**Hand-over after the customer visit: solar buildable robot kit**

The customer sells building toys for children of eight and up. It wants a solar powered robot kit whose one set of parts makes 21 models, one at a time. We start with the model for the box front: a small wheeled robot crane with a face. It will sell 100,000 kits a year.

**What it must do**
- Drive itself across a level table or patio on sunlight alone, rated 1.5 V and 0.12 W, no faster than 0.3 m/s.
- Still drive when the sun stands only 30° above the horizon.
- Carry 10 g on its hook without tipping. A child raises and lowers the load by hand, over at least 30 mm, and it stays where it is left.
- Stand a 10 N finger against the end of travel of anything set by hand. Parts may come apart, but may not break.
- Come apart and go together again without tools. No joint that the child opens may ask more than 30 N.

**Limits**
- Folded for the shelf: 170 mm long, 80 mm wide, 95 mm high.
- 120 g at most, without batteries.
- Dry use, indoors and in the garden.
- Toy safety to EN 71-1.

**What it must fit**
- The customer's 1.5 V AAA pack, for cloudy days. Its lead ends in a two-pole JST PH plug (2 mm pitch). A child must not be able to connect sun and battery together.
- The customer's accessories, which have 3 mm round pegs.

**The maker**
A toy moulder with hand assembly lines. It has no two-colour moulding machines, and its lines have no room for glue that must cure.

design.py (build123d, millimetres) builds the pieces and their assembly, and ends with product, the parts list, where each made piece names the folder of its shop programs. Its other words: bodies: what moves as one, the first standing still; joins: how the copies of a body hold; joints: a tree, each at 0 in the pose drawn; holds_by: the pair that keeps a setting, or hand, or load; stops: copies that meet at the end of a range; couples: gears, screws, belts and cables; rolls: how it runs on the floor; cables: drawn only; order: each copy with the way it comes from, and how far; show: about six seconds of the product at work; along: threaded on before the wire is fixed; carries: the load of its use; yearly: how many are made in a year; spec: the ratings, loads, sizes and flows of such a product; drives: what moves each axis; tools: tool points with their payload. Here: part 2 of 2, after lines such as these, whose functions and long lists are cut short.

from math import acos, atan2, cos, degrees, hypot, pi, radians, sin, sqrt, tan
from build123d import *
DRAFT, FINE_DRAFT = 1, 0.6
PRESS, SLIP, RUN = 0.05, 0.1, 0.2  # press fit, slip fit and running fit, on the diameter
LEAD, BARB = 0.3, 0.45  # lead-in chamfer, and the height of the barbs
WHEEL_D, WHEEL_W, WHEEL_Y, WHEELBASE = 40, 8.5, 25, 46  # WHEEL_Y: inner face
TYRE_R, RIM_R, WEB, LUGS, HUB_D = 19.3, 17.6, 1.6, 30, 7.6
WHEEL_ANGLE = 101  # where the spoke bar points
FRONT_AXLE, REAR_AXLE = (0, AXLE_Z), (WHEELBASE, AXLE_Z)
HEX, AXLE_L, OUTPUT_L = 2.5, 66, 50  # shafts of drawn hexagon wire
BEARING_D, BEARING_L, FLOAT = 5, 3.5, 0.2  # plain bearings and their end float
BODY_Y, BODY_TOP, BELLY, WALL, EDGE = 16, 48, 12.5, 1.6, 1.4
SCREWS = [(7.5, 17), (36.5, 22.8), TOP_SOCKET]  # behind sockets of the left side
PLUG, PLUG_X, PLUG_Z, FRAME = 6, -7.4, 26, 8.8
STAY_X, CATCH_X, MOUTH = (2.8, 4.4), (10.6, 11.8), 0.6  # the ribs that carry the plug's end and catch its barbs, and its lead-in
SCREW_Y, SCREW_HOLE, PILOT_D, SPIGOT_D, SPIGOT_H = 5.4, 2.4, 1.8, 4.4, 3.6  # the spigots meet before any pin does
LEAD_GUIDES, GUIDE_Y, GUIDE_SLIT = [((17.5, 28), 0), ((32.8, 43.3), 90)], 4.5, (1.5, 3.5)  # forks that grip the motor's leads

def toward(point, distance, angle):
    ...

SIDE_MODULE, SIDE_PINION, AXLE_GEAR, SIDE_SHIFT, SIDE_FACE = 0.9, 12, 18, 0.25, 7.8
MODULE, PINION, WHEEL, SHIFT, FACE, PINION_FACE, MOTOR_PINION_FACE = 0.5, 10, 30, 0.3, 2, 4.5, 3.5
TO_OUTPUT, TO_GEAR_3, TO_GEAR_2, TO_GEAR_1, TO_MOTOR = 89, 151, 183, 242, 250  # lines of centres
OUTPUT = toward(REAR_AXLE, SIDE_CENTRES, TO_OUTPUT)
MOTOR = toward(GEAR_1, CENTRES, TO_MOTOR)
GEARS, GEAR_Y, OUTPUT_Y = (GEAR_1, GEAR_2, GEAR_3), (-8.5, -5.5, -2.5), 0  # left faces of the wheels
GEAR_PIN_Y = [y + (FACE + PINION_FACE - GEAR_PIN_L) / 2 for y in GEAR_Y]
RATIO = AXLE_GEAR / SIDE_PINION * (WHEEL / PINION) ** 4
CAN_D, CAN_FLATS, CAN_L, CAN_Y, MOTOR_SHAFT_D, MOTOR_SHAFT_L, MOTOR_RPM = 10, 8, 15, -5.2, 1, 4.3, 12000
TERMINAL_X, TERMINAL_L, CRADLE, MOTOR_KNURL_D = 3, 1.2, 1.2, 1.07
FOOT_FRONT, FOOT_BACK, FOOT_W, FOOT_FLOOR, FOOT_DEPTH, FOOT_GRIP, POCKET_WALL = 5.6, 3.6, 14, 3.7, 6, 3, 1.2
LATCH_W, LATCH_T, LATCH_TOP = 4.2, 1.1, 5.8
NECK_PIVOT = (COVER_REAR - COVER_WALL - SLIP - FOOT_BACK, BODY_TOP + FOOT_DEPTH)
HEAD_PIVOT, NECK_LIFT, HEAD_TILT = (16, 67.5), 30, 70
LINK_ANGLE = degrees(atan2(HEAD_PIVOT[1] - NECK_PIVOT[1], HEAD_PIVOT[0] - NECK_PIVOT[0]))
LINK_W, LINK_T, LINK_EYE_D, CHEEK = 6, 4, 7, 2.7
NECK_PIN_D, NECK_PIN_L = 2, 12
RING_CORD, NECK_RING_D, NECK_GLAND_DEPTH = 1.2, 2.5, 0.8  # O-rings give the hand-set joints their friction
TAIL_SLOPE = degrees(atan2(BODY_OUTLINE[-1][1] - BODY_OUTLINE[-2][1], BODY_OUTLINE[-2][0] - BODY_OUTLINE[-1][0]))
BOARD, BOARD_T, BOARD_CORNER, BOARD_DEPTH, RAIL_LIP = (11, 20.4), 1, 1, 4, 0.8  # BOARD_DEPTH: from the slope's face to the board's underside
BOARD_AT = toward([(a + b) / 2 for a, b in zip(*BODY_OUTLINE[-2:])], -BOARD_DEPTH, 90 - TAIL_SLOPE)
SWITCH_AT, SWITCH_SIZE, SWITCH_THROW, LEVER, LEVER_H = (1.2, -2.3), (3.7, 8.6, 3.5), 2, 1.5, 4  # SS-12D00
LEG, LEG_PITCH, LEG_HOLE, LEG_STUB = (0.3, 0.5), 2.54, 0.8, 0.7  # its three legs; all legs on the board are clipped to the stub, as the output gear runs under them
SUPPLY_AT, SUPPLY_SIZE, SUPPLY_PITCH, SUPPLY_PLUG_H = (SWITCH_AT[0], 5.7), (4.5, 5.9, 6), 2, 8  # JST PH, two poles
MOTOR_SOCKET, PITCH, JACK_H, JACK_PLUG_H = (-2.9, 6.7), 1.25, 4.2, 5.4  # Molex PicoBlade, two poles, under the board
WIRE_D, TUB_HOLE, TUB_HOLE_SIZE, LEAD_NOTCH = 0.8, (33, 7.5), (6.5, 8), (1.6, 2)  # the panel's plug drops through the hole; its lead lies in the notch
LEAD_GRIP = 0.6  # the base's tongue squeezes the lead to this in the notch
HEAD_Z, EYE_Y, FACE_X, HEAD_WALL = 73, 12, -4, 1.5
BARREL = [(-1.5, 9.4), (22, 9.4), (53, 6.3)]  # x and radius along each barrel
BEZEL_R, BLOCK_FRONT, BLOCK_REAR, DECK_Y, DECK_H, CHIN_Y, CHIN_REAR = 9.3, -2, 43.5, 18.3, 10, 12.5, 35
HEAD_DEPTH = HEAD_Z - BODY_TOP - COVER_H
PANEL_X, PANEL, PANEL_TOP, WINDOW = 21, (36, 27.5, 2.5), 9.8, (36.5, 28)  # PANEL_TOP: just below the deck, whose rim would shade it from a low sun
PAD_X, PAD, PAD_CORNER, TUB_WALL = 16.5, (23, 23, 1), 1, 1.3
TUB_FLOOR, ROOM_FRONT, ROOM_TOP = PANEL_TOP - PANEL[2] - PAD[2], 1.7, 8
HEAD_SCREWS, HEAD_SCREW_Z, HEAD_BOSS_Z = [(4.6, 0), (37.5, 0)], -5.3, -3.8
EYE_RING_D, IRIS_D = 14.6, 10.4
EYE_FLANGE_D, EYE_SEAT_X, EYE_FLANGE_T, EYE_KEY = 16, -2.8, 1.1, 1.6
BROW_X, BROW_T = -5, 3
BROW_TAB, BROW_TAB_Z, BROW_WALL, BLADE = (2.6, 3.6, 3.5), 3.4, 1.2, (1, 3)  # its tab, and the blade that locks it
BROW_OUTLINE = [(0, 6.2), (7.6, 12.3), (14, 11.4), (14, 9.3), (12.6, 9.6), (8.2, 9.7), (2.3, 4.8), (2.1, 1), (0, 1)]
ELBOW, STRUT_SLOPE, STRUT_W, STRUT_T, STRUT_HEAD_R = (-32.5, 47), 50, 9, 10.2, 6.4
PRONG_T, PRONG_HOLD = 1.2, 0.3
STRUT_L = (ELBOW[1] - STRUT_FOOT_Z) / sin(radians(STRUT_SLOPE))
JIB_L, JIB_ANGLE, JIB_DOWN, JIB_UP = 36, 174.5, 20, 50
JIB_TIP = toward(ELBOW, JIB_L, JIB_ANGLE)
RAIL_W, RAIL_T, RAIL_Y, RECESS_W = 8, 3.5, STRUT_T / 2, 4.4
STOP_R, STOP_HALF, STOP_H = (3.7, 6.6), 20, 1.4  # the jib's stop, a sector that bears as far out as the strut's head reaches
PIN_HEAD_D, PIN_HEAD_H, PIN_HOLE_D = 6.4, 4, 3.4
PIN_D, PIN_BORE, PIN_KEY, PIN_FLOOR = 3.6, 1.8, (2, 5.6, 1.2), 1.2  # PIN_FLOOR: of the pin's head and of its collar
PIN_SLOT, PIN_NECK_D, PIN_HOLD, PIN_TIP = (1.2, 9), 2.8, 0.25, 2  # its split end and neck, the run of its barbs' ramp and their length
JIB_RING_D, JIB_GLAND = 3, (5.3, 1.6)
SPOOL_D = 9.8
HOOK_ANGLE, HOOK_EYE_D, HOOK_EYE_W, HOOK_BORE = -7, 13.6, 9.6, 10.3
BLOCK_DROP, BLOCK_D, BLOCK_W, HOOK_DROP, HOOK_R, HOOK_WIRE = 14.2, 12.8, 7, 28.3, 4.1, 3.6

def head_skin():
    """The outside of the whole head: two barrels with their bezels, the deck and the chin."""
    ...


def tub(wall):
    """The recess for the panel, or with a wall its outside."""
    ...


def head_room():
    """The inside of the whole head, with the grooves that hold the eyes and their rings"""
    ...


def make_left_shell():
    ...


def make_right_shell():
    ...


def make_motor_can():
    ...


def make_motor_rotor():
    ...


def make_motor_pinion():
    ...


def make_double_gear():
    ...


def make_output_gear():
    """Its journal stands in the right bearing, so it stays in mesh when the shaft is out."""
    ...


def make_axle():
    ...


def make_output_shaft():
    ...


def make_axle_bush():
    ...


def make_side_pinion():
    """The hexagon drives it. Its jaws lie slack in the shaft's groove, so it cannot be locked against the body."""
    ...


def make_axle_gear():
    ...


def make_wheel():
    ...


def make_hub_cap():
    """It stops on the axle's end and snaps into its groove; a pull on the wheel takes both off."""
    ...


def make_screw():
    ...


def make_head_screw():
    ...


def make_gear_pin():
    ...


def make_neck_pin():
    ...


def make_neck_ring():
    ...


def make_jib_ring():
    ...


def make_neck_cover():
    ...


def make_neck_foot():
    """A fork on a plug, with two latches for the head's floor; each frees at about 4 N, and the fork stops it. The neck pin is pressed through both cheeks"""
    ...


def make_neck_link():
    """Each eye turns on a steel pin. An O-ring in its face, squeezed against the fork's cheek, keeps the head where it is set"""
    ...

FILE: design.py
# ---- Electrics
def make_switch_board():
    """The bare board, without its pads, capacitor and fuse"""
    with BuildPart() as board:
        with BuildSketch():
            RectangleRounded(*BOARD, BOARD_CORNER)
            with Locations(SWITCH_AT), GridLocations(0, LEG_PITCH, 1, 3):
                Circle(LEG_HOLE / 2, mode=Mode.SUBTRACT)
        extrude(amount=BOARD_T)
    return board.part


def make_switch_case():
    with BuildPart() as case:
        Box(*SWITCH_SIZE, align=(Align.CENTER, Align.CENTER, Align.MIN))
        with Locations((0, 0, SWITCH_SIZE[2] / 2)):
            Box(2.6, 4 + SWITCH_THROW, 2.1, mode=Mode.SUBTRACT)
            Box(LEVER + 0.1, LEVER + SWITCH_THROW + 0.2, SWITCH_SIZE[2], align=(Align.CENTER, Align.CENTER, Align.MIN), mode=Mode.SUBTRACT)
        # its legs, clipped after soldering
        with GridLocations(0, LEG_PITCH, 1, 3):
            Box(*LEG, BOARD_T + LEG_STUB, align=(Align.CENTER, Align.CENTER, Align.MAX))
    return case.part


def make_switch_slider():
    with BuildPart() as slider:
        with Locations((0, 0, SWITCH_SIZE[2] / 2)):
            Box(2.5, 4, 2)
            Box(LEVER, LEVER, SWITCH_SIZE[2] / 2 + LEVER_H, align=(Align.CENTER, Align.CENTER, Align.MIN))
    return slider.part


def make_supply_socket():
    """JST PH B2B-PH-K; the slot in its wall keys the plug."""
    with BuildPart() as socket:
        Box(*SUPPLY_SIZE, align=(Align.CENTER, Align.CENTER, Align.MIN))
        with Locations((0, 0, 1.15)):
            Box(3.5, 4.9, SUPPLY_SIZE[2], align=(Align.CENTER, Align.CENTER, Align.MIN), mode=Mode.SUBTRACT)
            Box(3, 1.2, SUPPLY_SIZE[2], align=(Align.MIN, Align.CENTER, Align.MIN), mode=Mode.SUBTRACT)
    return socket.part


def make_supply_plug():
    """JST PH PHR-2, in its socket's frame."""
    with BuildPart() as plug:
        with Locations((0, 0, 1.15)):
            Box(3.52, 4.92, SUPPLY_PLUG_H - 1.15, align=(Align.CENTER, Align.CENTER, Align.MIN))
            Box(2.25, 1.1, SUPPLY_PLUG_H - 1.15, align=(Align.MIN, Align.CENTER, Align.MIN))
        chamfer(plug.edges().group_by(Axis.Z)[0], LEAD)
        with Locations((0, 0, SUPPLY_SIZE[2])):
            Box(4.5, 5.8, SUPPLY_PLUG_H - SUPPLY_SIZE[2], align=(Align.CENTER, Align.CENTER, Align.MIN))
    return plug.part


def make_socket():
    """Molex PicoBlade 53047-0210; the slot in its wall keys the plug."""
    with BuildPart() as socket:
        Box(3.2, 4.25, JACK_H, align=(Align.CENTER, Align.CENTER, Align.MIN))
        with Locations((0, 0, 1.4)):
            Box(2.2, 3.2, JACK_H, align=(Align.CENTER, Align.CENTER, Align.MIN), mode=Mode.SUBTRACT)
            Box(2, 1, JACK_H, align=(Align.MIN, Align.CENTER, Align.MIN), mode=Mode.SUBTRACT)
    return socket.part


def make_plug():
    """Molex PicoBlade 51021-0200, in its socket's frame."""
    with BuildPart() as plug:
        with Locations((0, 0, 1.4)):
            Box(2.22, 3.22, JACK_H - 1.4, align=(Align.CENTER, Align.CENTER, Align.MIN))
            Box(1.6, 0.9, JACK_H - 1.4, align=(Align.MIN, Align.CENTER, Align.MIN))
        with Locations((0, 0, JACK_H)):
            Box(3.2, 4.25, JACK_PLUG_H - JACK_H, align=(Align.CENTER, Align.CENTER, Align.MIN))
    return plug.part


def make_solar_panel():
    with BuildPart() as panel:
        Box(*PANEL, align=(Align.CENTER, Align.CENTER, Align.MAX))
        fillet(panel.edges().filter_by(Axis.Z), 1)
    return panel.part


def make_panel_pad():
    with BuildPart() as pad:
        with BuildSketch():
            RectangleRounded(*PAD[:2], PAD_CORNER)
        extrude(amount=PAD[2])
    return pad.part


# ---- Head
PIVOT_DROP = HEAD_Z - HEAD_PIVOT[1]
ROOF_Z = FOOT_DEPTH - PIVOT_DROP
BLADE_X = BLOCK_FRONT + BROW_WALL + SLIP


def tub_hole():
    """The flared hole that the panel's plug drops through"""
    with BuildPart() as hole:
        with BuildSketch(Plane.XY.offset(TUB_FLOOR - TUB_WALL)):
            with Locations(TUB_HOLE):
                RectangleRounded(*TUB_HOLE_SIZE, 1)
        extrude(amount=TUB_WALL, taper=-20)
    return hole.part


def lead_notch():
    """The notch in the head's seam that grips the panel's lead"""
    half, depth = LEAD_NOTCH[0] / 2, LEAD_NOTCH[1]
    with BuildPart() as notch:
        with BuildSketch(Plane.YZ.offset(BLOCK_REAR - HEAD_WALL - 0.5)):
            Polygon((-half - LEAD, 0), (half + LEAD, 0), (half, LEAD), (half, depth), (-half, depth), (-half, LEAD), align=None)
        extrude(amount=HEAD_WALL + 1)
    return notch.part


def make_head_top():
    skin, room, recess, hole, notch = head_skin(), head_room(), tub(0), tub_hole(), lead_notch()
    with BuildPart() as top:
        add(skin)
        add(room, mode=Mode.SUBTRACT)
        split(bisect_by=Plane.XY, keep=Keep.TOP)
        # screw bosses, whose ends locate the base
        with BuildSketch(Plane.XY.offset(HEAD_BOSS_Z)):
            with Locations(HEAD_SCREWS):
                Circle(SPIGOT_D / 2)
        extrude(amount=TUB_FLOOR - 0.5 - HEAD_BOSS_Z, taper=-FINE_DRAFT)
        with BuildSketch(Plane.XY.offset(HEAD_BOSS_Z)):
            with Locations(HEAD_SCREWS):
                Circle(PILOT_D / 2)
        extrude(amount=TUB_FLOOR - TUB_WALL - HEAD_BOSS_Z, taper=FINE_DRAFT, mode=Mode.SUBTRACT)
        add(recess, mode=Mode.SUBTRACT)
        add(hole, mode=Mode.SUBTRACT)
        add(notch, mode=Mode.SUBTRACT)
        # slot and pocket for the brow's tab
        with BuildSketch():
            with Locations((BLOCK_FRONT + BROW_WALL, 0)):
                Rectangle(BROW_TAB[2] - BROW_WALL + 0.25, BROW_TAB[0] + 2.6, align=(Align.MIN, Align.CENTER))
        extrude(amount=ROOM_TOP, taper=FINE_DRAFT, mode=Mode.SUBTRACT)
        with BuildSketch(Plane.YZ.offset(BLOCK_FRONT - 1)):
            with Locations((0, BROW_TAB_Z)):
                Rectangle(BROW_TAB[0] + SLIP, BROW_TAB[1] + SLIP)
        extrude(amount=BROW_WALL + 1.5, mode=Mode.SUBTRACT)
    return top.part


def link_hood(grow):
    """The room that the neck link folds into under the head, or with grow its wall"""
    slope = radians(180 - LINK_ANGLE)
    high = -PIVOT_DROP + (LINK_W / 2 + grow) / cos(slope)
    low = -HEAD_DEPTH + (0.5 if grow else -0.5)
    with BuildPart() as hood:
        with BuildSketch(Plane.XZ):
            Polygon((HEAD_PIVOT[0], low), (HEAD_PIVOT[0] + (high - low) / tan(slope), low), (HEAD_PIVOT[0], high), align=None)
        extrude(amount=LINK_T + grow, both=True)
        with BuildSketch(Plane.XY.offset(low)):
            Rectangle(100, LINK_T + 1 + 2 * grow)
        extrude(amount=HEAD_DEPTH, taper=DRAFT, mode=Mode.INTERSECT)
    return hood.part


def latch_windows():
    """Gaps in the sides of the head's pocket, where the foot's latches catch on the floor"""
    with BuildPart() as windows:
        with BuildSketch(Plane.XY.offset(HEAD_WALL - HEAD_DEPTH)):
            with Locations([(HEAD_PIVOT[0] + FOOT_FRONT - LATCH_W / 2, side * (FOOT_W / 2 + 0.9)) for side in (-1, 1)]):
                Rectangle(LATCH_W + 0.4, 2)
        extrude(amount=HEAD_DEPTH + ROOF_Z, taper=-FINE_DRAFT)
    return windows.part


def make_head_base():
    skin, room, hood, way, windows = head_skin(), head_room(), link_hood(POCKET_WALL), link_hood(0), latch_windows()
    pocket_at = (HEAD_PIVOT[0] + (FOOT_FRONT - FOOT_BACK) / 2, 0)
    with BuildPart() as hollow:
        add(room)
        # screw wells
        with BuildSketch(Plane.XY.offset(HEAD_BOSS_Z + 0.8)):
            with Locations(HEAD_SCREWS):
                Circle(3.4)
        extrude(amount=-HEAD_DEPTH, taper=-DRAFT, mode=Mode.SUBTRACT)
    with BuildPart() as base:
        add(skin)
        add(hollow.part, mode=Mode.SUBTRACT)
        split(bisect_by=Plane.XY, keep=Keep.BOTTOM)
        # pocket for the upper neck foot: straight round its plug, drafted below
        with BuildSketch(Plane.XY.offset(ROOF_Z + POCKET_WALL)):
            with Locations(pocket_at):
                Rectangle(FOOT_FRONT + FOOT_BACK + 2 * POCKET_WALL, FOOT_W + 2 * POCKET_WALL)
        extrude(amount=0.5 - HEAD_DEPTH - ROOF_Z - POCKET_WALL, taper=-FINE_DRAFT)
        add(hood)
        for z, depth, taper in ((ROOF_Z, FOOT_GRIP, 0), (ROOF_Z - FOOT_GRIP, HEAD_DEPTH, -FINE_DRAFT)):
            with BuildSketch(Plane.XY.offset(z)):
                with Locations(pocket_at):
                    Rectangle(FOOT_FRONT + FOOT_BACK + SLIP / 2, FOOT_W + SLIP / 2)
            extrude(amount=-depth, taper=taper, mode=Mode.SUBTRACT)
        add(way, mode=Mode.SUBTRACT)
        add(windows, mode=Mode.SUBTRACT)
        with Locations([(x, y, HEAD_BOSS_Z + 1) for x, y in HEAD_SCREWS]):
            CounterBoreHole(SCREW_HOLE / 2, SPIGOT_D / 2 + SLIP, 1, 3)
        with BuildSketch(Plane.XY.offset(HEAD_SCREW_Z)):
            with Locations(HEAD_SCREWS):
                Circle(2.3)
        extrude(amount=-HEAD_DEPTH, taper=-FINE_DRAFT, mode=Mode.SUBTRACT)
        # notches for the eyes' keys, the blade that locks the brow, and the tongue that clamps the panel's lead in its notch
        with Locations([(EYE_SEAT_X + 2 * EYE_FLANGE_T, side * EYE_Y, 0.5 - EYE_FLANGE_D / 2) for side in (-1, 1)]):
            Box(3, EYE_KEY + RUN, 3, align=(Align.MIN, Align.CENTER, Align.MIN), mode=Mode.SUBTRACT)
        with Locations((BLADE_X, 0)):
            Box(BLADE[0], BROW_TAB[0] + 1, BLADE[1], align=(Align.MIN, Align.CENTER, Align.MIN))
        chamfer(base.edges().group_by(Axis.Z)[-1].filter_by(Axis.Y), 0.2)
        with Locations((BLOCK_REAR - HEAD_WALL, 0)):
            Box(HEAD_WALL, LEAD_NOTCH[0] - SLIP, LEAD_NOTCH[1] - LEAD_GRIP, align=(Align.MIN, Align.CENTER, Align.MIN))
    return base.part


def make_brow():
    """In the plane of the face; z points forward from the head's front wall."""
    with BuildPart() as brow:
        with BuildSketch():
            Polygon(*BROW_OUTLINE[:-1], *[(-y, z) for y, z in BROW_OUTLINE[-2:0:-1]], align=None)
        extrude(amount=BROW_T)
        chamfer(brow.edges().group_by(Axis.Z)[-1], 0.4)
        # tab, notched for the base's blade
        with Locations((0, BROW_TAB_Z)):
            Box(*BROW_TAB, align=(Align.CENTER, Align.CENTER, Align.MAX))
        chamfer(brow.edges().group_by(Axis.Z)[0], 0.2)
        with Locations((0, BLADE[1] + RUN, -BROW_WALL)):
            Box(BROW_TAB[0], BLADE[1], BLADE[0] + RUN, align=(Align.CENTER, Align.MAX, Align.MAX), mode=Mode.SUBTRACT)
    return brow.part


def make_eye_ring():
    """z = 0 is the front of its flange."""
    bore = IRIS_D / 2 + SLIP
    with BuildPart() as ring:
        with BuildSketch(Plane.XZ):
            Polygon((bore, -EYE_FLANGE_T), (EYE_FLANGE_D / 2, -EYE_FLANGE_T), (EYE_FLANGE_D / 2, 0), (EYE_RING_D / 2, 0), (EYE_RING_D / 2, 1),
                    (EYE_RING_D / 2 - 0.7, 1), (bore, 0), align=None)
        revolve()
    return ring.part


def make_eye():
    """In its ring's frame. Its flange lies behind the ring's, and the head's groove shuts both in."""
    back = -2 * EYE_FLANGE_T
    with BuildPart() as eye:
        with BuildSketch(Plane.XZ):
            with BuildLine():
                Polyline((0, 2), (0, 0.6), (3.9, -0.1), (4, back), (EYE_FLANGE_D / 2, back), (EYE_FLANGE_D / 2, -EYE_FLANGE_T), (IRIS_D / 2, -EYE_FLANGE_T), (IRIS_D / 2, 0.6))
                TangentArc((0, 2), (IRIS_D / 2, 0.6), tangent=(1, 0))
            make_face()
        revolve()
        # a ring of shallow dimples, and the pupil
        with Locations((0, 0, 2.8)), PolarLocations(3.9, 8):
            Sphere(1.6, mode=Mode.SUBTRACT)
        with Locations((0, 0, 1.5)):
            Sphere(0.85)
        # key against turning
        with Locations((0, 0.6 - EYE_FLANGE_D / 2, back)):
            Box(EYE_KEY, EYE_KEY, 1.2, align=(Align.CENTER, Align.MIN, Align.MAX))
    return eye.part


# ---- Crane
def sector(radii, start, end):
    inner, outer = radii
    with BuildSketch() as outline:
        with BuildLine():
            for radius in radii:
                CenterArc((0, 0), radius, start, end - start)
            for angle in (start, end):
                Line(toward((0, 0), inner, angle), toward((0, 0), outer, angle))
        make_face()
    return outline.sketch


def make_strut():
    """The elbow is its origin; the plug points to +x."""
    root, mouth = toward((0, 0), STRUT_L, -STRUT_SLOPE), (PLUG_X - ELBOW[0], PLUG_Z - ELBOW[1])
    notch = sector((STOP_R[0] - RUN, 7), JIB_ANGLE - JIB_UP - STOP_HALF, JIB_ANGLE + JIB_DOWN + STOP_HALF)
    half, solid, catch = (PLUG - SLIP) / 2, STAY_X[1] - PLUG_X, CATCH_X[1] - PLUG_X
    with BuildPart() as strut:
        with BuildSketch():
            Circle(STRUT_HEAD_R)
            with Locations(toward((0, 0), STRUT_L / 2, -STRUT_SLOPE)):
                Rectangle(STRUT_L, STRUT_W, rotation=-STRUT_SLOPE)
            with Locations(root):
                RegularPolygon(STRUT_W / 2, 8, major_radius=False, rotation=22.5 - STRUT_SLOPE)
        extrude(amount=STRUT_T / 2, both=True, taper=DRAFT)
        with BuildSketch():
            with Locations(mouth):
                Rectangle(3.5, FRAME - 0.8, align=(Align.MAX, Align.CENTER))
        extrude(amount=FRAME / 2 - 0.4, both=True, taper=FINE_DRAFT)
        # the plug is solid as far as the body's stay; beyond, two prongs with ramped barbs bend at 1.1% of strain and pull out with about 20 N
        with BuildSketch():
            with Locations(mouth):
                side = [(-1, half), (catch - SLIP / 2, half), (catch + PRONG_HOLD, half + BARB), (catch + 0.6, half + BARB), (catch + 2, half - 0.4),
                        (catch + 2, half - 1.5), (catch, half - PRONG_T), (solid - 0.3, half - PRONG_T), (solid - 0.8, half - PRONG_T - 0.5)]
                Polygon(*[(x, -y) for x, y in side], *side[::-1], align=None)
        extrude(amount=half, both=True)
        with BuildSketch(Plane.XZ.offset(-mouth[1])):
            tip = mouth[0] + catch + 2
            Polygon((tip - 2 * MOUTH, half), (tip, half - MOUTH), (tip, half), align=None)
            mirror(about=Plane.XZ)
        extrude(amount=PLUG, both=True, mode=Mode.SUBTRACT)
        for side in (-1, 1):
            with BuildSketch(Plane.XY.offset(side * 0.8)):
                with Locations(toward((0, 0), (6 + STRUT_L) / 2, -STRUT_SLOPE)):
                    SlotCenterToCenter(STRUT_L - 6, RECESS_W, rotation=-STRUT_SLOPE)
            extrude(amount=side * STRUT_T / 2, taper=-DRAFT, mode=Mode.SUBTRACT)
            # coring of shoulder and plug
            for z, start, length, width in ((1.2, -2.9, 1.9, 3.4), (half - 1, -1.5, solid - 0.5, 1.6)):
                with BuildSketch(Plane.XY.offset(side * z)):
                    with Locations((mouth[0] + start, mouth[1])):
                        Rectangle(length, width, align=(Align.MIN, Align.CENTER))
                extrude(amount=side * STRUT_T / 2, taper=-DRAFT, mode=Mode.SUBTRACT)
            # notch in which a rail's stop swings
            with BuildSketch(Plane.XY.offset(side * (RAIL_Y - STOP_H - RUN))):
                add(notch)
            extrude(amount=side * 2, mode=Mode.SUBTRACT)
        # the elbow's bore, and in its left face the gland that squeezes an O-ring onto the pin, which keeps the jib where it is set
        with BuildSketch():
            Circle((PIN_D + SLIP) / 2)
        extrude(amount=RAIL_Y, both=True, taper=-FINE_DRAFT, mode=Mode.SUBTRACT)
        with Locations((0, 0, RAIL_Y)):
            CounterSinkHole(JIB_GLAND[0] / 2, JIB_GLAND[0] / 2 + 0.2, JIB_GLAND[1], 90)
            with Locations((0, 0, -JIB_GLAND[1])):
                Cone(PIN_D / 2, PIN_D / 2 + LEAD, LEAD, align=(Align.CENTER, Align.CENTER, Align.MAX), mode=Mode.SUBTRACT)
    return strut.part


def make_jib_rail():
    stop = sector(STOP_R, -STOP_HALF, STOP_HALF)
    with BuildPart() as rail:
        with BuildSketch():
            with Locations((JIB_L / 2, 0)):
                SlotCenterToCenter(JIB_L, RAIL_W)
        extrude(amount=RAIL_T, taper=DRAFT)
        fillet(rail.edges().group_by(Axis.Z)[-1], 0.6)
        with BuildSketch(Plane.XY.offset(RAIL_T)):
            with Locations((JIB_L / 2, 0)):
                SlotOverall(JIB_L - 11.5, RECESS_W)
        extrude(amount=-1.8, taper=5, mode=Mode.SUBTRACT)
        extrude(stop, amount=STOP_H, dir=(0, 0, -1))
        with Locations((0, 0, RAIL_T), (JIB_L, 0, RAIL_T)):
            CounterSinkHole((PIN_D + SLIP) / 2, (PIN_D + SLIP) / 2 + LEAD, RAIL_T, 90)
            # slot for the key under a pin's head
            Box(PIN_KEY[0] + SLIP, PIN_KEY[1] + SLIP, PIN_KEY[2] + SLIP, align=(Align.CENTER, Align.CENTER, Align.MAX), mode=Mode.SUBTRACT)
    return rail.part


def pin_head(bore):
    with BuildPart() as head:
        with BuildSketch():
            Circle(PIN_HEAD_D / 2)
        extrude(amount=PIN_HEAD_H, taper=4)
        fillet(head.edges().group_by(Axis.Z)[-1], 0.5)
        with BuildSketch(Plane.XY.offset(PIN_FLOOR)):
            Circle(bore / 2)
        extrude(amount=PIN_HEAD_H, taper=-FINE_DRAFT, mode=Mode.SUBTRACT)
    return head.part


def make_jib_pin():
    """A hollow push pin through both rails. A key under its head turns it with the left rail. Its barbs lie within its diameter, so it slides through the jib;
    they snap into a collar at 1.4% of strain, and pull out with about 10 N"""
    head, r, neck = pin_head(PIN_HOLE_D), PIN_D / 2, PIN_NECK_D / 2
    shank = 2 * (RAIL_Y + RAIL_T)
    catch = shank + PIN_FLOOR
    length = catch + PIN_TIP
    with BuildPart() as barb:
        with BuildSketch(Plane.XZ):
            Polygon((0, -catch), (neck, -catch), (r, -catch - PIN_HOLD), (r, -catch - 0.6), (neck - SLIP, -length), (0, -length), align=None)
        extrude(amount=1.1, both=True)
        with Locations((r - neck, 0, -catch)):
            Cylinder(neck, 2 * PIN_TIP, mode=Mode.INTERSECT)
    with BuildPart() as pin:
        Cylinder(r, shank, align=(Align.CENTER, Align.CENTER, Align.MAX))
        chamfer(pin.edges().group_by(Axis.Z)[0], RUN)
        Cylinder(neck, length, align=(Align.CENTER, Align.CENTER, Align.MAX))
        chamfer(pin.edges().group_by(Axis.Z)[0], RUN)
        with PolarLocations(0, 2):
            add(barb.part)
        with BuildSketch():
            Rectangle(*PIN_KEY[:2])
        extrude(amount=-PIN_KEY[2], taper=3)
        add(head)
        with Locations((0, 0, -length)):
            Box(PIN_SLOT[0], PIN_D + 1, PIN_SLOT[1], align=(Align.CENTER, Align.CENTER, Align.MIN), mode=Mode.SUBTRACT)
        with BuildSketch(Plane.XY.offset(PIN_FLOOR)):
            Circle(PIN_BORE / 2)
        extrude(amount=PIN_SLOT[1] - length - PIN_FLOOR, taper=DRAFT, mode=Mode.SUBTRACT)
    return pin.part


def make_pin_collar():
    """The far head of a jib pin; it lies between the pin's shoulder and its barbs"""
    head = pin_head(PIN_D + RUN)
    with BuildPart() as collar:
        add(head)
        with Locations(Plane.XY.rotated((180, 0, 0))):
            CounterSinkHole((PIN_NECK_D + SLIP) / 2, (PIN_NECK_D + SLIP) / 2 + RUN, PIN_FLOOR, 90)
    return collar.part


def make_spool():
    r, bore = SPOOL_D / 2, (PIN_D + SLIP) / 2
    with BuildPart() as spool:
        with BuildSketch(Plane.XZ):
            Polygon((bore, 0), (r, 0), (r - 0.1, RAIL_Y - LEAD), (r - 0.1 - LEAD, RAIL_Y), (3.9, RAIL_Y), (3.85, 1), (2.85, 1), (2.8, RAIL_Y),
                    (bore + LEAD, RAIL_Y), (bore + 0.05, RAIL_Y - LEAD), align=None)
        revolve()
        mirror(about=Plane.XY)
    return spool.part


def make_hook():
    """Its eye is the origin; it hangs toward -y."""
    bend = HOOK_DROP - HOOK_R * sqrt(3)
    with BuildPart() as hook:
        with BuildLine() as path:
            Line((0, -BLOCK_DROP - BLOCK_D / 2 + 1), (0, -bend))
            CenterArc((-HOOK_R, -bend), HOOK_R, 0, -60)
            CenterArc((0, -HOOK_DROP), HOOK_R, 120, 270)
        with BuildSketch(Plane(path.line @ 0, x_dir=(1, 0, 0), z_dir=(0, -1, 0))):
            Circle(HOOK_WIRE / 2)
        sweep(path=path.line)
        fillet(hook.faces().filter_by(GeomType.PLANE).sort_by(Axis.Y)[0].edges(), 1.3)
        for y, d, width in ((0, HOOK_EYE_D, HOOK_EYE_W), (-BLOCK_DROP, BLOCK_D, BLOCK_W)):
            with BuildSketch():
                with Locations((0, y)):
                    Circle(d / 2)
            extrude(amount=width / 2, both=True, taper=DRAFT)
            fillet([e for e in hook.edges().filter_by(GeomType.CIRCLE) if abs(abs(e.center().Z) - width / 2) < 0.01], 0.5)
        # waist between the eye and the block
        with BuildSketch():
            with BuildLine():
                waist = (BLOCK_D / 2 - BLOCK_DROP - HOOK_EYE_D / 2) / 2
                ThreePointArc((3.1, waist + 1.6), (2, waist), (3.1, waist - 1.6))
                Polyline((3.1, waist - 1.6), (0, waist - 1.6), (0, waist + 1.6), (3.1, waist + 1.6))
            make_face()
        revolve(axis=Axis.Y)
        with BuildSketch():
            Circle(HOOK_BORE / 2)
        extrude(amount=HOOK_EYE_W / 2, both=True, taper=-DRAFT, mode=Mode.SUBTRACT)
        for side in (-1, 1):
            with BuildSketch(Plane.XY.offset(side * WEB / 2)):
                with Locations((0, -BLOCK_DROP)):
                    Circle(4.3)
            extrude(amount=side * BLOCK_W / 2, taper=-5, mode=Mode.SUBTRACT)
    return hook.part


# ---- Placing
def across(at, y, side, angle=0):
    """On a cross axis at (x, z): the piece's z points to that side (-1 left), and its x at the angle."""
    return Plane((at[0], y, at[1]), x_dir=(cos(radians(angle)), 0, sin(radians(angle))), z_dir=(0, side, 0)).location


def meshed(angle, teeth, line, other_teeth):
    """The angle of the gear that lies along line from this one, tooth in gap."""
    return line + 180 - (180 - (line - angle) * teeth) / other_teeth


def xyz(at, y=0):
    return [at[0], y, at[1]]


BOARD_PLACE = Location(xyz(BOARD_AT), (0, TAIL_SLOPE, 0))
MOTOR_JACK, SUPPLY_JACK = BOARD_PLACE * Location(MOTOR_SOCKET, (180, 0, 0)), BOARD_PLACE * Pos(*SUPPLY_AT, BOARD_T)


if __name__ == "__main__":
    output_angle = meshed(WHEEL_ANGLE, AXLE_GEAR, TO_OUTPUT, SIDE_PINION)
    angle_3 = meshed(output_angle, WHEEL, TO_GEAR_3, PINION)
    angle_2 = meshed(angle_3, WHEEL, TO_GEAR_2, PINION)
    angle_1 = meshed(angle_2, WHEEL, TO_GEAR_1, PINION)
    motor_angle = meshed(angle_1, WHEEL, TO_MOTOR, PINION)
    sides, axles, pivots, jib_ends = (-1, 1), (FRONT_AXLE, REAR_AXLE), (NECK_PIVOT, HEAD_PIVOT), (ELBOW, JIB_TIP)
    wheel, cap, axle, bush, axle_gear, side_pinion = make_wheel(), make_hub_cap(), make_axle(), make_axle_bush(), make_axle_gear(), make_side_pinion()
    double_gear, gear_pin, screw, foot = make_double_gear(), make_gear_pin(), make_screw(), make_neck_foot()
    head_screw, neck_pin, neck_ring = make_head_screw(), make_neck_pin(), make_neck_ring()
    eye_ring, eye, rail, jib_pin, collar = make_eye_ring(), make_eye(), make_jib_rail(), make_jib_pin(), make_pin_collar()
    eyes = [Plane((EYE_SEAT_X, s * EYE_Y, HEAD_Z), x_dir=(0, -1, 0), z_dir=(-1, 0, 0)).location for s in sides]
    assembly = Compound(children=[
        Location() * make_left_shell(),  # Left shell-1
        Location() * make_right_shell(),  # Right shell-1
        *[across(at, SCREW_Y, 1) * screw for at in SCREWS],  # Screw
        across(MOTOR, CAN_Y, -1, TO_MOTOR - 90) * make_motor_can(),  # Motor can-1
        across(MOTOR, CAN_Y, -1) * make_motor_rotor(),  # Motor rotor-1
        across(MOTOR, CAN_Y - MOTOR_SHAFT_L + MOTOR_PINION_FACE, -1, motor_angle) * make_motor_pinion(),  # Motor pinion-1
        *[across(at, y, 1) * gear_pin for at, y in zip(GEARS, GEAR_PIN_Y)],  # Gear pin
        *[across(at, y, 1, a) * double_gear for at, y, a in zip(GEARS, GEAR_Y, (angle_1, angle_2, angle_3))],  # Double gear
        across(OUTPUT, OUTPUT_Y, 1, output_angle) * make_output_gear(),  # Output gear-1
        across(OUTPUT, -OUTPUT_L / 2, 1, output_angle) * make_output_shaft(),  # Output shaft-1
        *[across(OUTPUT, s * (BODY_Y + FLOAT), s, output_angle) * side_pinion for s in sides],  # Side pinion
        *[across(at, -AXLE_L / 2, 1, WHEEL_ANGLE) * axle for at in axles],  # Axle
        *[across(FRONT_AXLE, s * (BODY_Y + FLOAT), s, WHEEL_ANGLE) * bush for s in sides],  # Axle bush
        *[across(REAR_AXLE, s * (BODY_Y + FLOAT), s, WHEEL_ANGLE) * axle_gear for s in sides],  # Axle gear
        *[across(at, s * WHEEL_Y, s, WHEEL_ANGLE) * wheel for at in axles for s in sides],  # Wheel
        *[across(at, s * (WHEEL_Y + WHEEL_W), s, WHEEL_ANGLE) * cap for at in axles for s in sides],  # Hub cap
        BOARD_PLACE * make_switch_board(),  # Switch board-1
        BOARD_PLACE * Pos(*SWITCH_AT, BOARD_T) * make_switch_case(),  # Switch case-1
        BOARD_PLACE * Pos(SWITCH_AT[0], SWITCH_AT[1] + SWITCH_THROW / 2, BOARD_T) * make_switch_slider(),  # Switch slider-1
        MOTOR_JACK * make_socket(),  # Socket-1
        MOTOR_JACK * make_plug(),  # Plug-1
        SUPPLY_JACK * make_supply_socket(),  # Supply socket-1
        SUPPLY_JACK * make_supply_plug(),  # Supply plug-1
        Pos(0, 0, BODY_TOP) * make_neck_cover(),  # Neck cover-1
        Pos(xyz(NECK_PIVOT)) * foot,  # Neck foot-1
        Location(xyz(HEAD_PIVOT), (0, 180, 0)) * foot,  # Neck foot-2
        *[across(at, -NECK_PIN_L / 2, 1) * neck_pin for at in pivots],  # Neck pin
        *[across(at, (NECK_GLAND_DEPTH - LINK_T - SLIP / 2) / 2, -1) * neck_ring for at in pivots],  # Neck ring
        across(NECK_PIVOT, 0, -1, LINK_ANGLE) * make_neck_link(),  # Neck link-1
        Pos(0, 0, HEAD_Z) * make_head_base(),  # Head base-1
        Pos(0, 0, HEAD_Z) * make_head_top(),  # Head top-1
        Pos(PANEL_X, 0, HEAD_Z + PANEL_TOP) * make_solar_panel(),  # Solar panel-1
        Pos(PAD_X, 0, HEAD_Z + TUB_FLOOR) * make_panel_pad(),  # Panel pad-1
        *[Location((x, y, HEAD_Z + HEAD_SCREW_Z), (180, 0, 0)) * head_screw for x, y in HEAD_SCREWS],  # Head screw
        *[place * eye_ring for place in eyes],  # Eye ring
        *[place * eye for place in eyes],  # Eye
        Plane((BROW_X + BROW_T, 0, HEAD_Z), x_dir=(0, -1, 0), z_dir=(-1, 0, 0)).location * make_brow(),  # Brow-1
        across(ELBOW, 0, -1) * make_strut(),  # Strut-1
        *[across(ELBOW, s * RAIL_Y, s, JIB_ANGLE) * rail for s in sides],  # Jib rail
        across(ELBOW, JIB_GLAND[1] / 2 - RAIL_Y, -1) * make_jib_ring(),  # Jib ring-1
        *[across(at, -RAIL_Y - RAIL_T, -1, JIB_ANGLE) * jib_pin for at in jib_ends],  # Jib pin
        *[across(at, RAIL_Y + RAIL_T, 1) * collar for at in jib_ends],  # Pin collar
        across(JIB_TIP, 0, -1) * make_spool(),  # Spool-1

        across(JIB_TIP, 0, -1, HOOK_ANGLE) * make_hook(),  # Hook-1
    ])

WHITE, GREY, ORANGE, NAVY, BLACK = "#f2f2f0 plastic", "#9a9b9d plastic", "#f47a26 plastic", "#2c4262 plastic", "#141414 plastic"
ABS, POM, STEEL = "ABS", "acetal (POM)", "cold-heading steel C10C"
MOTOR_NAME = "brushed micro motor FF-M20 with knurled shaft, 1.5 V 0.12 W 12000 rpm"
SWITCH_NAME = "slide switch SS-12D00, one pole two throws, upright, 50 V 0.5 A"
LEFTWARD, RIGHTWARD, UP, DOWN, AHEAD, BEHIND = [0, -1, 0], [0, 1, 0], [0, 0, 1], [0, 0, -1], [-1, 0, 0], [1, 0, 0]
OFF_SLOPE, INTO_SLOPE = (xyz(toward((0, 0), way, 90 - TAIL_SLOPE)) for way in (1, -1))


def made(name, material, finish):
    return {name: {"folder": name.lower().replace(" ", "_"), "material": material, "finish": finish}}


def hinge(name, on, moves, at, axis=RIGHTWARD, **more):
    return {"name": name, "type": "hinge", "on": on, "moves": moves, "at": xyz(at), "axis": axis, **more}


def put(copies, way, travel):
    return {"put": copies.split(", "), "from": way, "travel": travel}


def spot(place, *point):
    return list((place * Pos(point)).position)


def motor_lead(pole, finish):
    """From a tag of the motor, out of the cradle's slit and through both forks, on the right of all the gears, to its plug under the board."""
    along, apart, y = TO_MOTOR - 90, pole * WIRE_D / 2, GUIDE_Y + GUIDE_SLIT[1] - WIRE_D / 2 - SLIP
    tail, (low, _), (high, _) = CAN_Y + CAN_L + TERMINAL_L, *LEAD_GUIDES
    return {"d": WIRE_D, "finish": finish, "through": [
        ["chassis", xyz(toward(MOTOR, pole * TERMINAL_X, along), tail), xyz(toward((0, 0), -pole, along), 0.3)],
        *[["chassis", xyz(toward(toward(MOTOR, apart, along), -out, TO_MOTOR), tail - drop), xyz(toward((0, 0), -1, TO_MOTOR), -drop)] for out, drop in ((2.8, 0), (6, 1.5))],
        ["chassis", [low[0] - apart, y, low[1]], UP],
        ["chassis", [22 - apart, y, 39 + apart], [0.6, 0, 1]],
        ["chassis", [high[0], y, high[1] + apart], BEHIND],
        ["chassis", [41.5, MOTOR_SOCKET[1] - pole * PITCH / 2, 39.3], [1, 0, -1]],
        ["chassis", spot(MOTOR_JACK, 0, pole * PITCH / 2, JACK_PLUG_H), OFF_SLOPE]]}


def panel_lead(pole, finish):
    """From a pad under the panel, past the rear screw boss and through the clamp in the head's seam, then in a free bow behind the neck cover to the tail.
    It crosses no face that closes. The bow is 65 long, and the head at its highest asks 60; its crown is drawn fixed to the chassis"""
    apart, z = pole * WIRE_D / 2, HEAD_Z + LEAD_NOTCH[1] - LEAD_GRIP / 2
    return {"d": WIRE_D, "finish": finish, "through": [
        ["head", [TUB_HOLE[0] - 1, TUB_HOLE[1] + 3 * apart, HEAD_Z + PANEL_TOP - PANEL[2]], DOWN],
        ["head", [HEAD_SCREWS[1][0], 5 + apart, z - 0.6], [1, -0.5, 0]],
        ["head", [BLOCK_REAR - HEAD_WALL, apart, z], BEHIND],
        ["head", [BARREL[-1][0], apart, z], BEHIND],
        ["chassis", [75, 13 + apart, 63], [0.1, 0.1, -1]],
        ["chassis", spot(SUPPLY_JACK, 0, pole * SUPPLY_PITCH / 2, SUPPLY_PLUG_H), INTO_SLOPE]]}


product = {
    "name": "21-in-1 solar robot kit, built as the crane",
    "yearly": 100000,
    "pieces": {
        **made("Left shell", ABS, WHITE), **made("Right shell", ABS, WHITE), **made("Neck cover", ABS, WHITE),
        **made("Motor pinion", POM, WHITE), **made("Double gear", POM, WHITE), **made("Output gear", POM, WHITE),
        **made("Output shaft", STEEL, "nickel"), **made("Axle", STEEL, "nickel"),
        **made("Side pinion", POM, ORANGE), **made("Axle gear", POM, ORANGE), **made("Axle bush", POM, GREY),
        **made("Wheel", ABS, GREY), **made("Hub cap", POM, WHITE),
        **made("Neck foot", POM, NAVY), **made("Neck link", ABS, NAVY),
        **made("Head base", ABS, GREY), **made("Head top", ABS, GREY), **made("Brow", ABS, NAVY),
        **made("Eye ring", ABS, BLACK), **made("Eye", ABS, "#f2561c plastic"), **made("Panel pad", "foam", "black foam"),
        **made("Strut", ABS, "#808184 plastic"), **made("Jib rail", ABS, GREY), **made("Spool", ABS, GREY),
        **made("Jib pin", POM, WHITE), **made("Pin collar", POM, WHITE), **made("Hook", ABS, ORANGE),
        **made("Switch board", "FR4", "green"),
        "Screw": {"bought": "TAPPING 2.2x9.5"},
        "Head screw": {"bought": "TAPPING 2.2x6.5"},
        "Neck pin": {"bought": "ISO2338 2x12"},
        "Neck ring": {"bought": "ORING 2.5x1.2"},
        "Jib ring": {"bought": "ORING 3x1.2"},
        "Gear pin": {"bought": "ISO2338 1.5x12"},
        "Motor can": {"bought": MOTOR_NAME, "material": "steel", "finish": "zinc steel", "grams": 3.9},
        "Motor rotor": {"bought": MOTOR_NAME, "material": "steel", "finish": "steel", "grams": 0.1},
        "Solar panel": {"bought": "epoxy solar panel 36 x 27.5, 1.5 V 0.12 W", "material": "FR4", "finish": "#1c1c4e plastic", "grams": 4},
        "Switch case": {"bought": SWITCH_NAME, "material": "steel", "finish": "zinc steel", "grams": 0.4},
        "Switch slider": {"bought": SWITCH_NAME, "material": "PA6", "finish": BLACK, "grams": 0.1},
        "Socket": {"bought": "Molex PicoBlade header 53047-0210, 2 poles 1 A", "material": "PA6", "finish": "#e8e0c8 plastic", "grams": 0.06},
        "Plug": {"bought": "Molex PicoBlade plug 51021-0200, 2 poles 1 A", "material": "PA6", "finish": "#e8e0c8 plastic", "grams": 0.05},
        "Supply socket": {"bought": "JST PH header B2B-PH-K, 2 poles 2 A", "material": "PA6", "finish": WHITE, "grams": 0.12},
        "Supply plug": {"bought": "JST PH plug PHR-2, 2 poles 2 A", "material": "PA6", "finish": WHITE, "grams": 0.12},
    },
    "bodies": {
        "chassis": ["Left shell-1", "Right shell-1"],
        "rotor": ["Motor rotor-1", "Motor pinion-1"],
        "gear 1": ["Double gear-1"], "gear 2": ["Double gear-2"], "gear 3": ["Double gear-3"],
        "output": ["Output shaft-1", "Output gear-1", "Side pinion-1", "Side pinion-2"],
        "front wheels": ["Axle-1", "Axle bush-1", "Axle bush-2", "Wheel-1", "Wheel-2", "Hub cap-1", "Hub cap-2"],
        "rear wheels": ["Axle-2", "Axle gear-1", "Axle gear-2", "Wheel-3", "Wheel-4", "Hub cap-3", "Hub cap-4"],
        "slider": ["Switch slider-1"],
        "link": ["Neck link-1", "Neck ring-1", "Neck ring-2"],
        "head": ["Head base-1", "Head top-1", "Neck foot-2", "Neck pin-2", "Head screw-1", "Head screw-2", "Solar panel-1", "Panel pad-1", "Eye ring-1", "Eye ring-2", "Eye-1", "Eye-2", "Brow-1"],
        "jib": ["Jib rail-1", "Jib rail-2", "Spool-1", "Jib pin-1", "Jib pin-2", "Pin collar-1", "Pin collar-2"],
        "hook": ["Hook-1"],
    },
    "joins": [
        ["Motor pinion-1", "Motor rotor-1", "press"],  # on the shaft's knurl
        *[[f"Side pinion-{k}", "Output shaft-1", "snap"] for k in (1, 2)],
        *[[f"Hub cap-{k}", f"Axle-{(k + 1) // 2}", "snap"] for k in (1, 2, 3, 4)],
        *[[f"Pin collar-{k}", f"Jib pin-{k}", "snap"] for k in (1, 2)],
        *[[f"Neck pin-{k}", f"Neck foot-{k}", "press"] for k in (1, 2)],
        *[[copy, shell, "snap"] for copy in ("Neck cover-1", "Strut-1") for shell in ("Left shell-1", "Right shell-1")],
        ["Neck foot-2", "Head base-1", "snap"],
        *[[copy, "Switch board-1", "solder"] for copy in ("Switch case-1", "Socket-1", "Supply socket-1")],
        ["Plug-1", "Socket-1", "press"], ["Supply plug-1", "Supply socket-1", "press"],  # plugged in, and held by the connector's friction lock
        *[["Panel pad-1", copy, "glue"] for copy in ("Head top-1", "Solar panel-1")],  # foam tape, sticky on both faces
    ],
    "joints": [
        hinge("rear axle", "chassis", "rear wheels", REAR_AXLE, LEFTWARD),
        hinge("front axle", "chassis", "front wheels", FRONT_AXLE, LEFTWARD),
        hinge("output shaft", "chassis", "output", OUTPUT, LEFTWARD),
        *[hinge(f"gear {k}", "chassis", f"gear {k}", GEARS[k - 1], LEFTWARD) for k in (3, 2, 1)],
        hinge("motor", "chassis", "rotor", MOTOR, LEFTWARD),
        hinge("jib", "chassis", "jib", ELBOW, range=[-JIB_DOWN, JIB_UP], holds_by=["Jib ring-1", "Jib pin-1"]),
        hinge("hook", "jib", "hook", JIB_TIP, slack=True),
        hinge("neck", "chassis", "link", NECK_PIVOT, range=[0, NECK_LIFT], holds_by=["Neck ring-1", "Neck foot-1"]),
        hinge("head tilt", "link", "head", HEAD_PIVOT, LEFTWARD, range=[0, HEAD_TILT], after={"neck": NECK_LIFT}, holds_by=["Neck ring-2", "Neck foot-2"]),
        {"name": "switch", "type": "slide", "on": "chassis", "moves": "slider", "at": spot(BOARD_PLACE, *SWITCH_AT, BOARD_T + SWITCH_SIZE[2] / 2), "axis": RIGHTWARD,
         "range": [-SWITCH_THROW, 0], "holds_by": ["Switch slider-1", "Switch case-1"]},
    ],
    "stops": [
        {"joint": "jib", "at": -JIB_DOWN, "between": ["Jib rail-1", "Strut-1"]},
        {"joint": "jib", "at": JIB_UP, "between": ["Jib rail-1", "Strut-1"]},
        {"joint": "neck", "at": 0, "between": ["Head base-1", "Neck cover-1"]},
        {"joint": "neck", "at": NECK_LIFT, "between": ["Neck link-1", "Neck cover-1"]},
        {"joint": "head tilt", "at": 0, "between": ["Neck link-1", "Head base-1"]},
        {"joint": "head tilt", "at": HEAD_TILT, "between": ["Neck link-1", "Head base-1"]},
    ],
    "couples": [
        {"follows": "output shaft", "drive": "rear axle", "ratio": -AXLE_GEAR / SIDE_PINION, "between": ["Side pinion-1", "Axle gear-1"]},
        {"follows": "gear 3", "drive": "output shaft", "ratio": -WHEEL / PINION, "between": ["Double gear-3", "Output gear-1"]},
        {"follows": "gear 2", "drive": "gear 3", "ratio": -WHEEL / PINION, "between": ["Double gear-2", "Double gear-3"]},
        {"follows": "gear 1", "drive": "gear 2", "ratio": -WHEEL / PINION, "between": ["Double gear-1", "Double gear-2"]},
        {"follows": "motor", "drive": "gear 1", "ratio": -WHEEL / PINION, "between": ["Motor pinion-1", "Double gear-1"]},
    ],
    # Of the panel's 80 mA (85 shorted), 30 turn the bare motor; the rest gives 1.1 mN m an ampere, and the train passes 60%. Rolling takes 0.9 mN m.
    "drives": [{"joint": "rear axle", "by": ["Motor can-1", "Motor rotor-1"], "rated": 0.004, "peak": 0.0044, "speed": round(MOTOR_RPM * 6 / RATIO), "brake": False}],
    "rolls": {"along": AHEAD, "wheels": [["rear axle", "Wheel-3", "Wheel-4"], ["front axle", "Wheel-1", "Wheel-2"]], "driven_by": "rear axle"},
    "tools": [{"on": "Hook-1", "at": xyz(toward(JIB_TIP, HOOK_DROP + HOOK_R - HOOK_WIRE / 2, HOOK_ANGLE - 90)), "payload_kg": 0.01}],
    "carries": [{"on": ["Hook-1"], "newtons": 0.1}],
    # One supply rail, 1.5 V, by the supply socket in the tail. It takes the panel's plug (80 mA, as here) or that of the kit's AAA pack (0.3 A at stall),
    # so the two can never be joined. The pack is not fitted to the crane, and the size of its cell is assumed
    # The rail runs through a 0.5 A resettable fuse to the switch, which stops the toy on either supply: right is off, as drawn, and left is on.
    # Motor: from the switch by Socket-1 and the motor's leads, with 100 nF across it.
    "cables": [panel_lead(-1, "red plastic"), panel_lead(1, "black plastic"), motor_lead(1, "red plastic"), motor_lead(-1, "black plastic")],
    "order": [
        # the gearbox is built up in the right shell, where each piece stands in a seat of its own
        {"put": ["Right shell-1"]},
        {"group": "motor", "steps": [{"put": ["Motor can-1", "Motor rotor-1"]}, put("Motor pinion-1", LEFTWARD, 10)]},
        put("@motor", LEFTWARD, 25),
        {"group": "board", "steps": [{"put": ["Switch board-1"]}, put("Switch case-1, Switch slider-1", OFF_SLOPE, 10), put("Supply socket-1", OFF_SLOPE, 10),
                                     put("Socket-1", INTO_SLOPE, 10), put("Plug-1", INTO_SLOPE, 10)]},
        put("@board", LEFTWARD, 25),
        put("Gear pin-1, Gear pin-2, Gear pin-3", LEFTWARD, 30),
        put("Output gear-1", LEFTWARD, 30),
        *[put(f"Double gear-{k}", LEFTWARD, 25) for k in (3, 2, 1)],
        put("Left shell-1", LEFTWARD, 35),
        put("Screw-1, Screw-2, Screw-3", RIGHTWARD, 30),
        # each shaft is dressed on its left end and pushed through; its right end then takes the rest
        {"group": "output shaft", "steps": [{"put": ["Output shaft-1"]}, put("Side pinion-1", LEFTWARD, 15)]},
        put("@output shaft", LEFTWARD, 55),
        put("Side pinion-2", RIGHTWARD, 20),
        {"group": "front axle", "steps": [{"put": ["Axle-1"]}, put("Axle bush-1", LEFTWARD, 25), put("Wheel-1", LEFTWARD, 20), put("Hub cap-1", LEFTWARD, 10)]},
        {"group": "rear axle", "steps": [{"put": ["Axle-2"]}, put("Axle gear-1", LEFTWARD, 25), put("Wheel-3", LEFTWARD, 20), put("Hub cap-3", LEFTWARD, 10)]},
        put("@front axle", LEFTWARD, 70), put("@rear axle", LEFTWARD, 70),
        put("Axle bush-2, Axle gear-2", RIGHTWARD, 25), put("Wheel-2, Wheel-4", RIGHTWARD, 20), put("Hub cap-2, Hub cap-4", RIGHTWARD, 10),
        {"group": "left eye", "steps": [{"put": ["Eye-1"]}, put("Eye ring-1", AHEAD, 10)]},
        {"group": "right eye", "steps": [{"put": ["Eye-2"]}, put("Eye ring-2", AHEAD, 10)]},
        {"group": "head top", "steps": [{"put": ["Head top-1"]}, put("Brow-1", AHEAD, 10), put("Panel pad-1", UP, 10), put("Solar panel-1", UP, 10)]},
        {"group": "head", "steps": [{"put": ["Head base-1"]}, put("@left eye", UP, 15), put("@right eye", UP, 15), put("@head top", UP, 20), put("Head screw-1, Head screw-2", DOWN, 15)]},
        {"group": "neck", "steps": [{"put": ["Neck link-1"]}, put("Neck ring-1, Neck ring-2", LEFTWARD, 5), put("Neck foot-1", DOWN, 15), put("Neck pin-1", LEFTWARD, 15)]},
        {"group": "top", "steps": [{"put": ["Neck cover-1"]}, put("@neck", DOWN, 25), put("Neck foot-2", UP, 15), put("Neck pin-2", LEFTWARD, 15)]},
        put("@top", UP, 15),
        put("@head", UP, 20),
        put("Supply plug-1", OFF_SLOPE, 10),
        {"group": "crane", "steps": [{"put": ["Strut-1"]}, put("Jib ring-1", LEFTWARD, 5), put("Jib rail-1", LEFTWARD, 10), put("Jib pin-1, Jib pin-2", LEFTWARD, 25),
                                     put("Spool-1", RIGHTWARD, 20), put("Hook-1", RIGHTWARD, 20), put("Jib rail-2", RIGHTWARD, 10), put("Pin collar-1, Pin collar-2", RIGHTWARD, 10)]},
        put("@crane", AHEAD, 30),
    ],
    "show": [
        {"move": {"neck": NECK_LIFT}, "seconds": 0.7},
        {"move": {"head tilt": 50, "jib": -15, "hook": 8}, "seconds": 0.9},
        {"move": {"head tilt": 15, "jib": 40, "hook": -47}, "seconds": 1.2},
        {"move": {"switch": -SWITCH_THROW}, "seconds": 0.3},
        {"move": {"rear axle": 540}, "seconds": 2.2, "steady": True},
        {"move": {"switch": 0, "jib": 0, "hook": HOOK_ANGLE, "head tilt": NECK_LIFT}, "seconds": 1},
    ],
    "spec": {"grams": 90, "volts": 1.5, "watts": 0.12, "loads": [{"on": "Hook-1", "newtons": 0.1}, *[{"joint": name, "newtons": 10} for name in ("jib", "neck", "head tilt")]]},
}
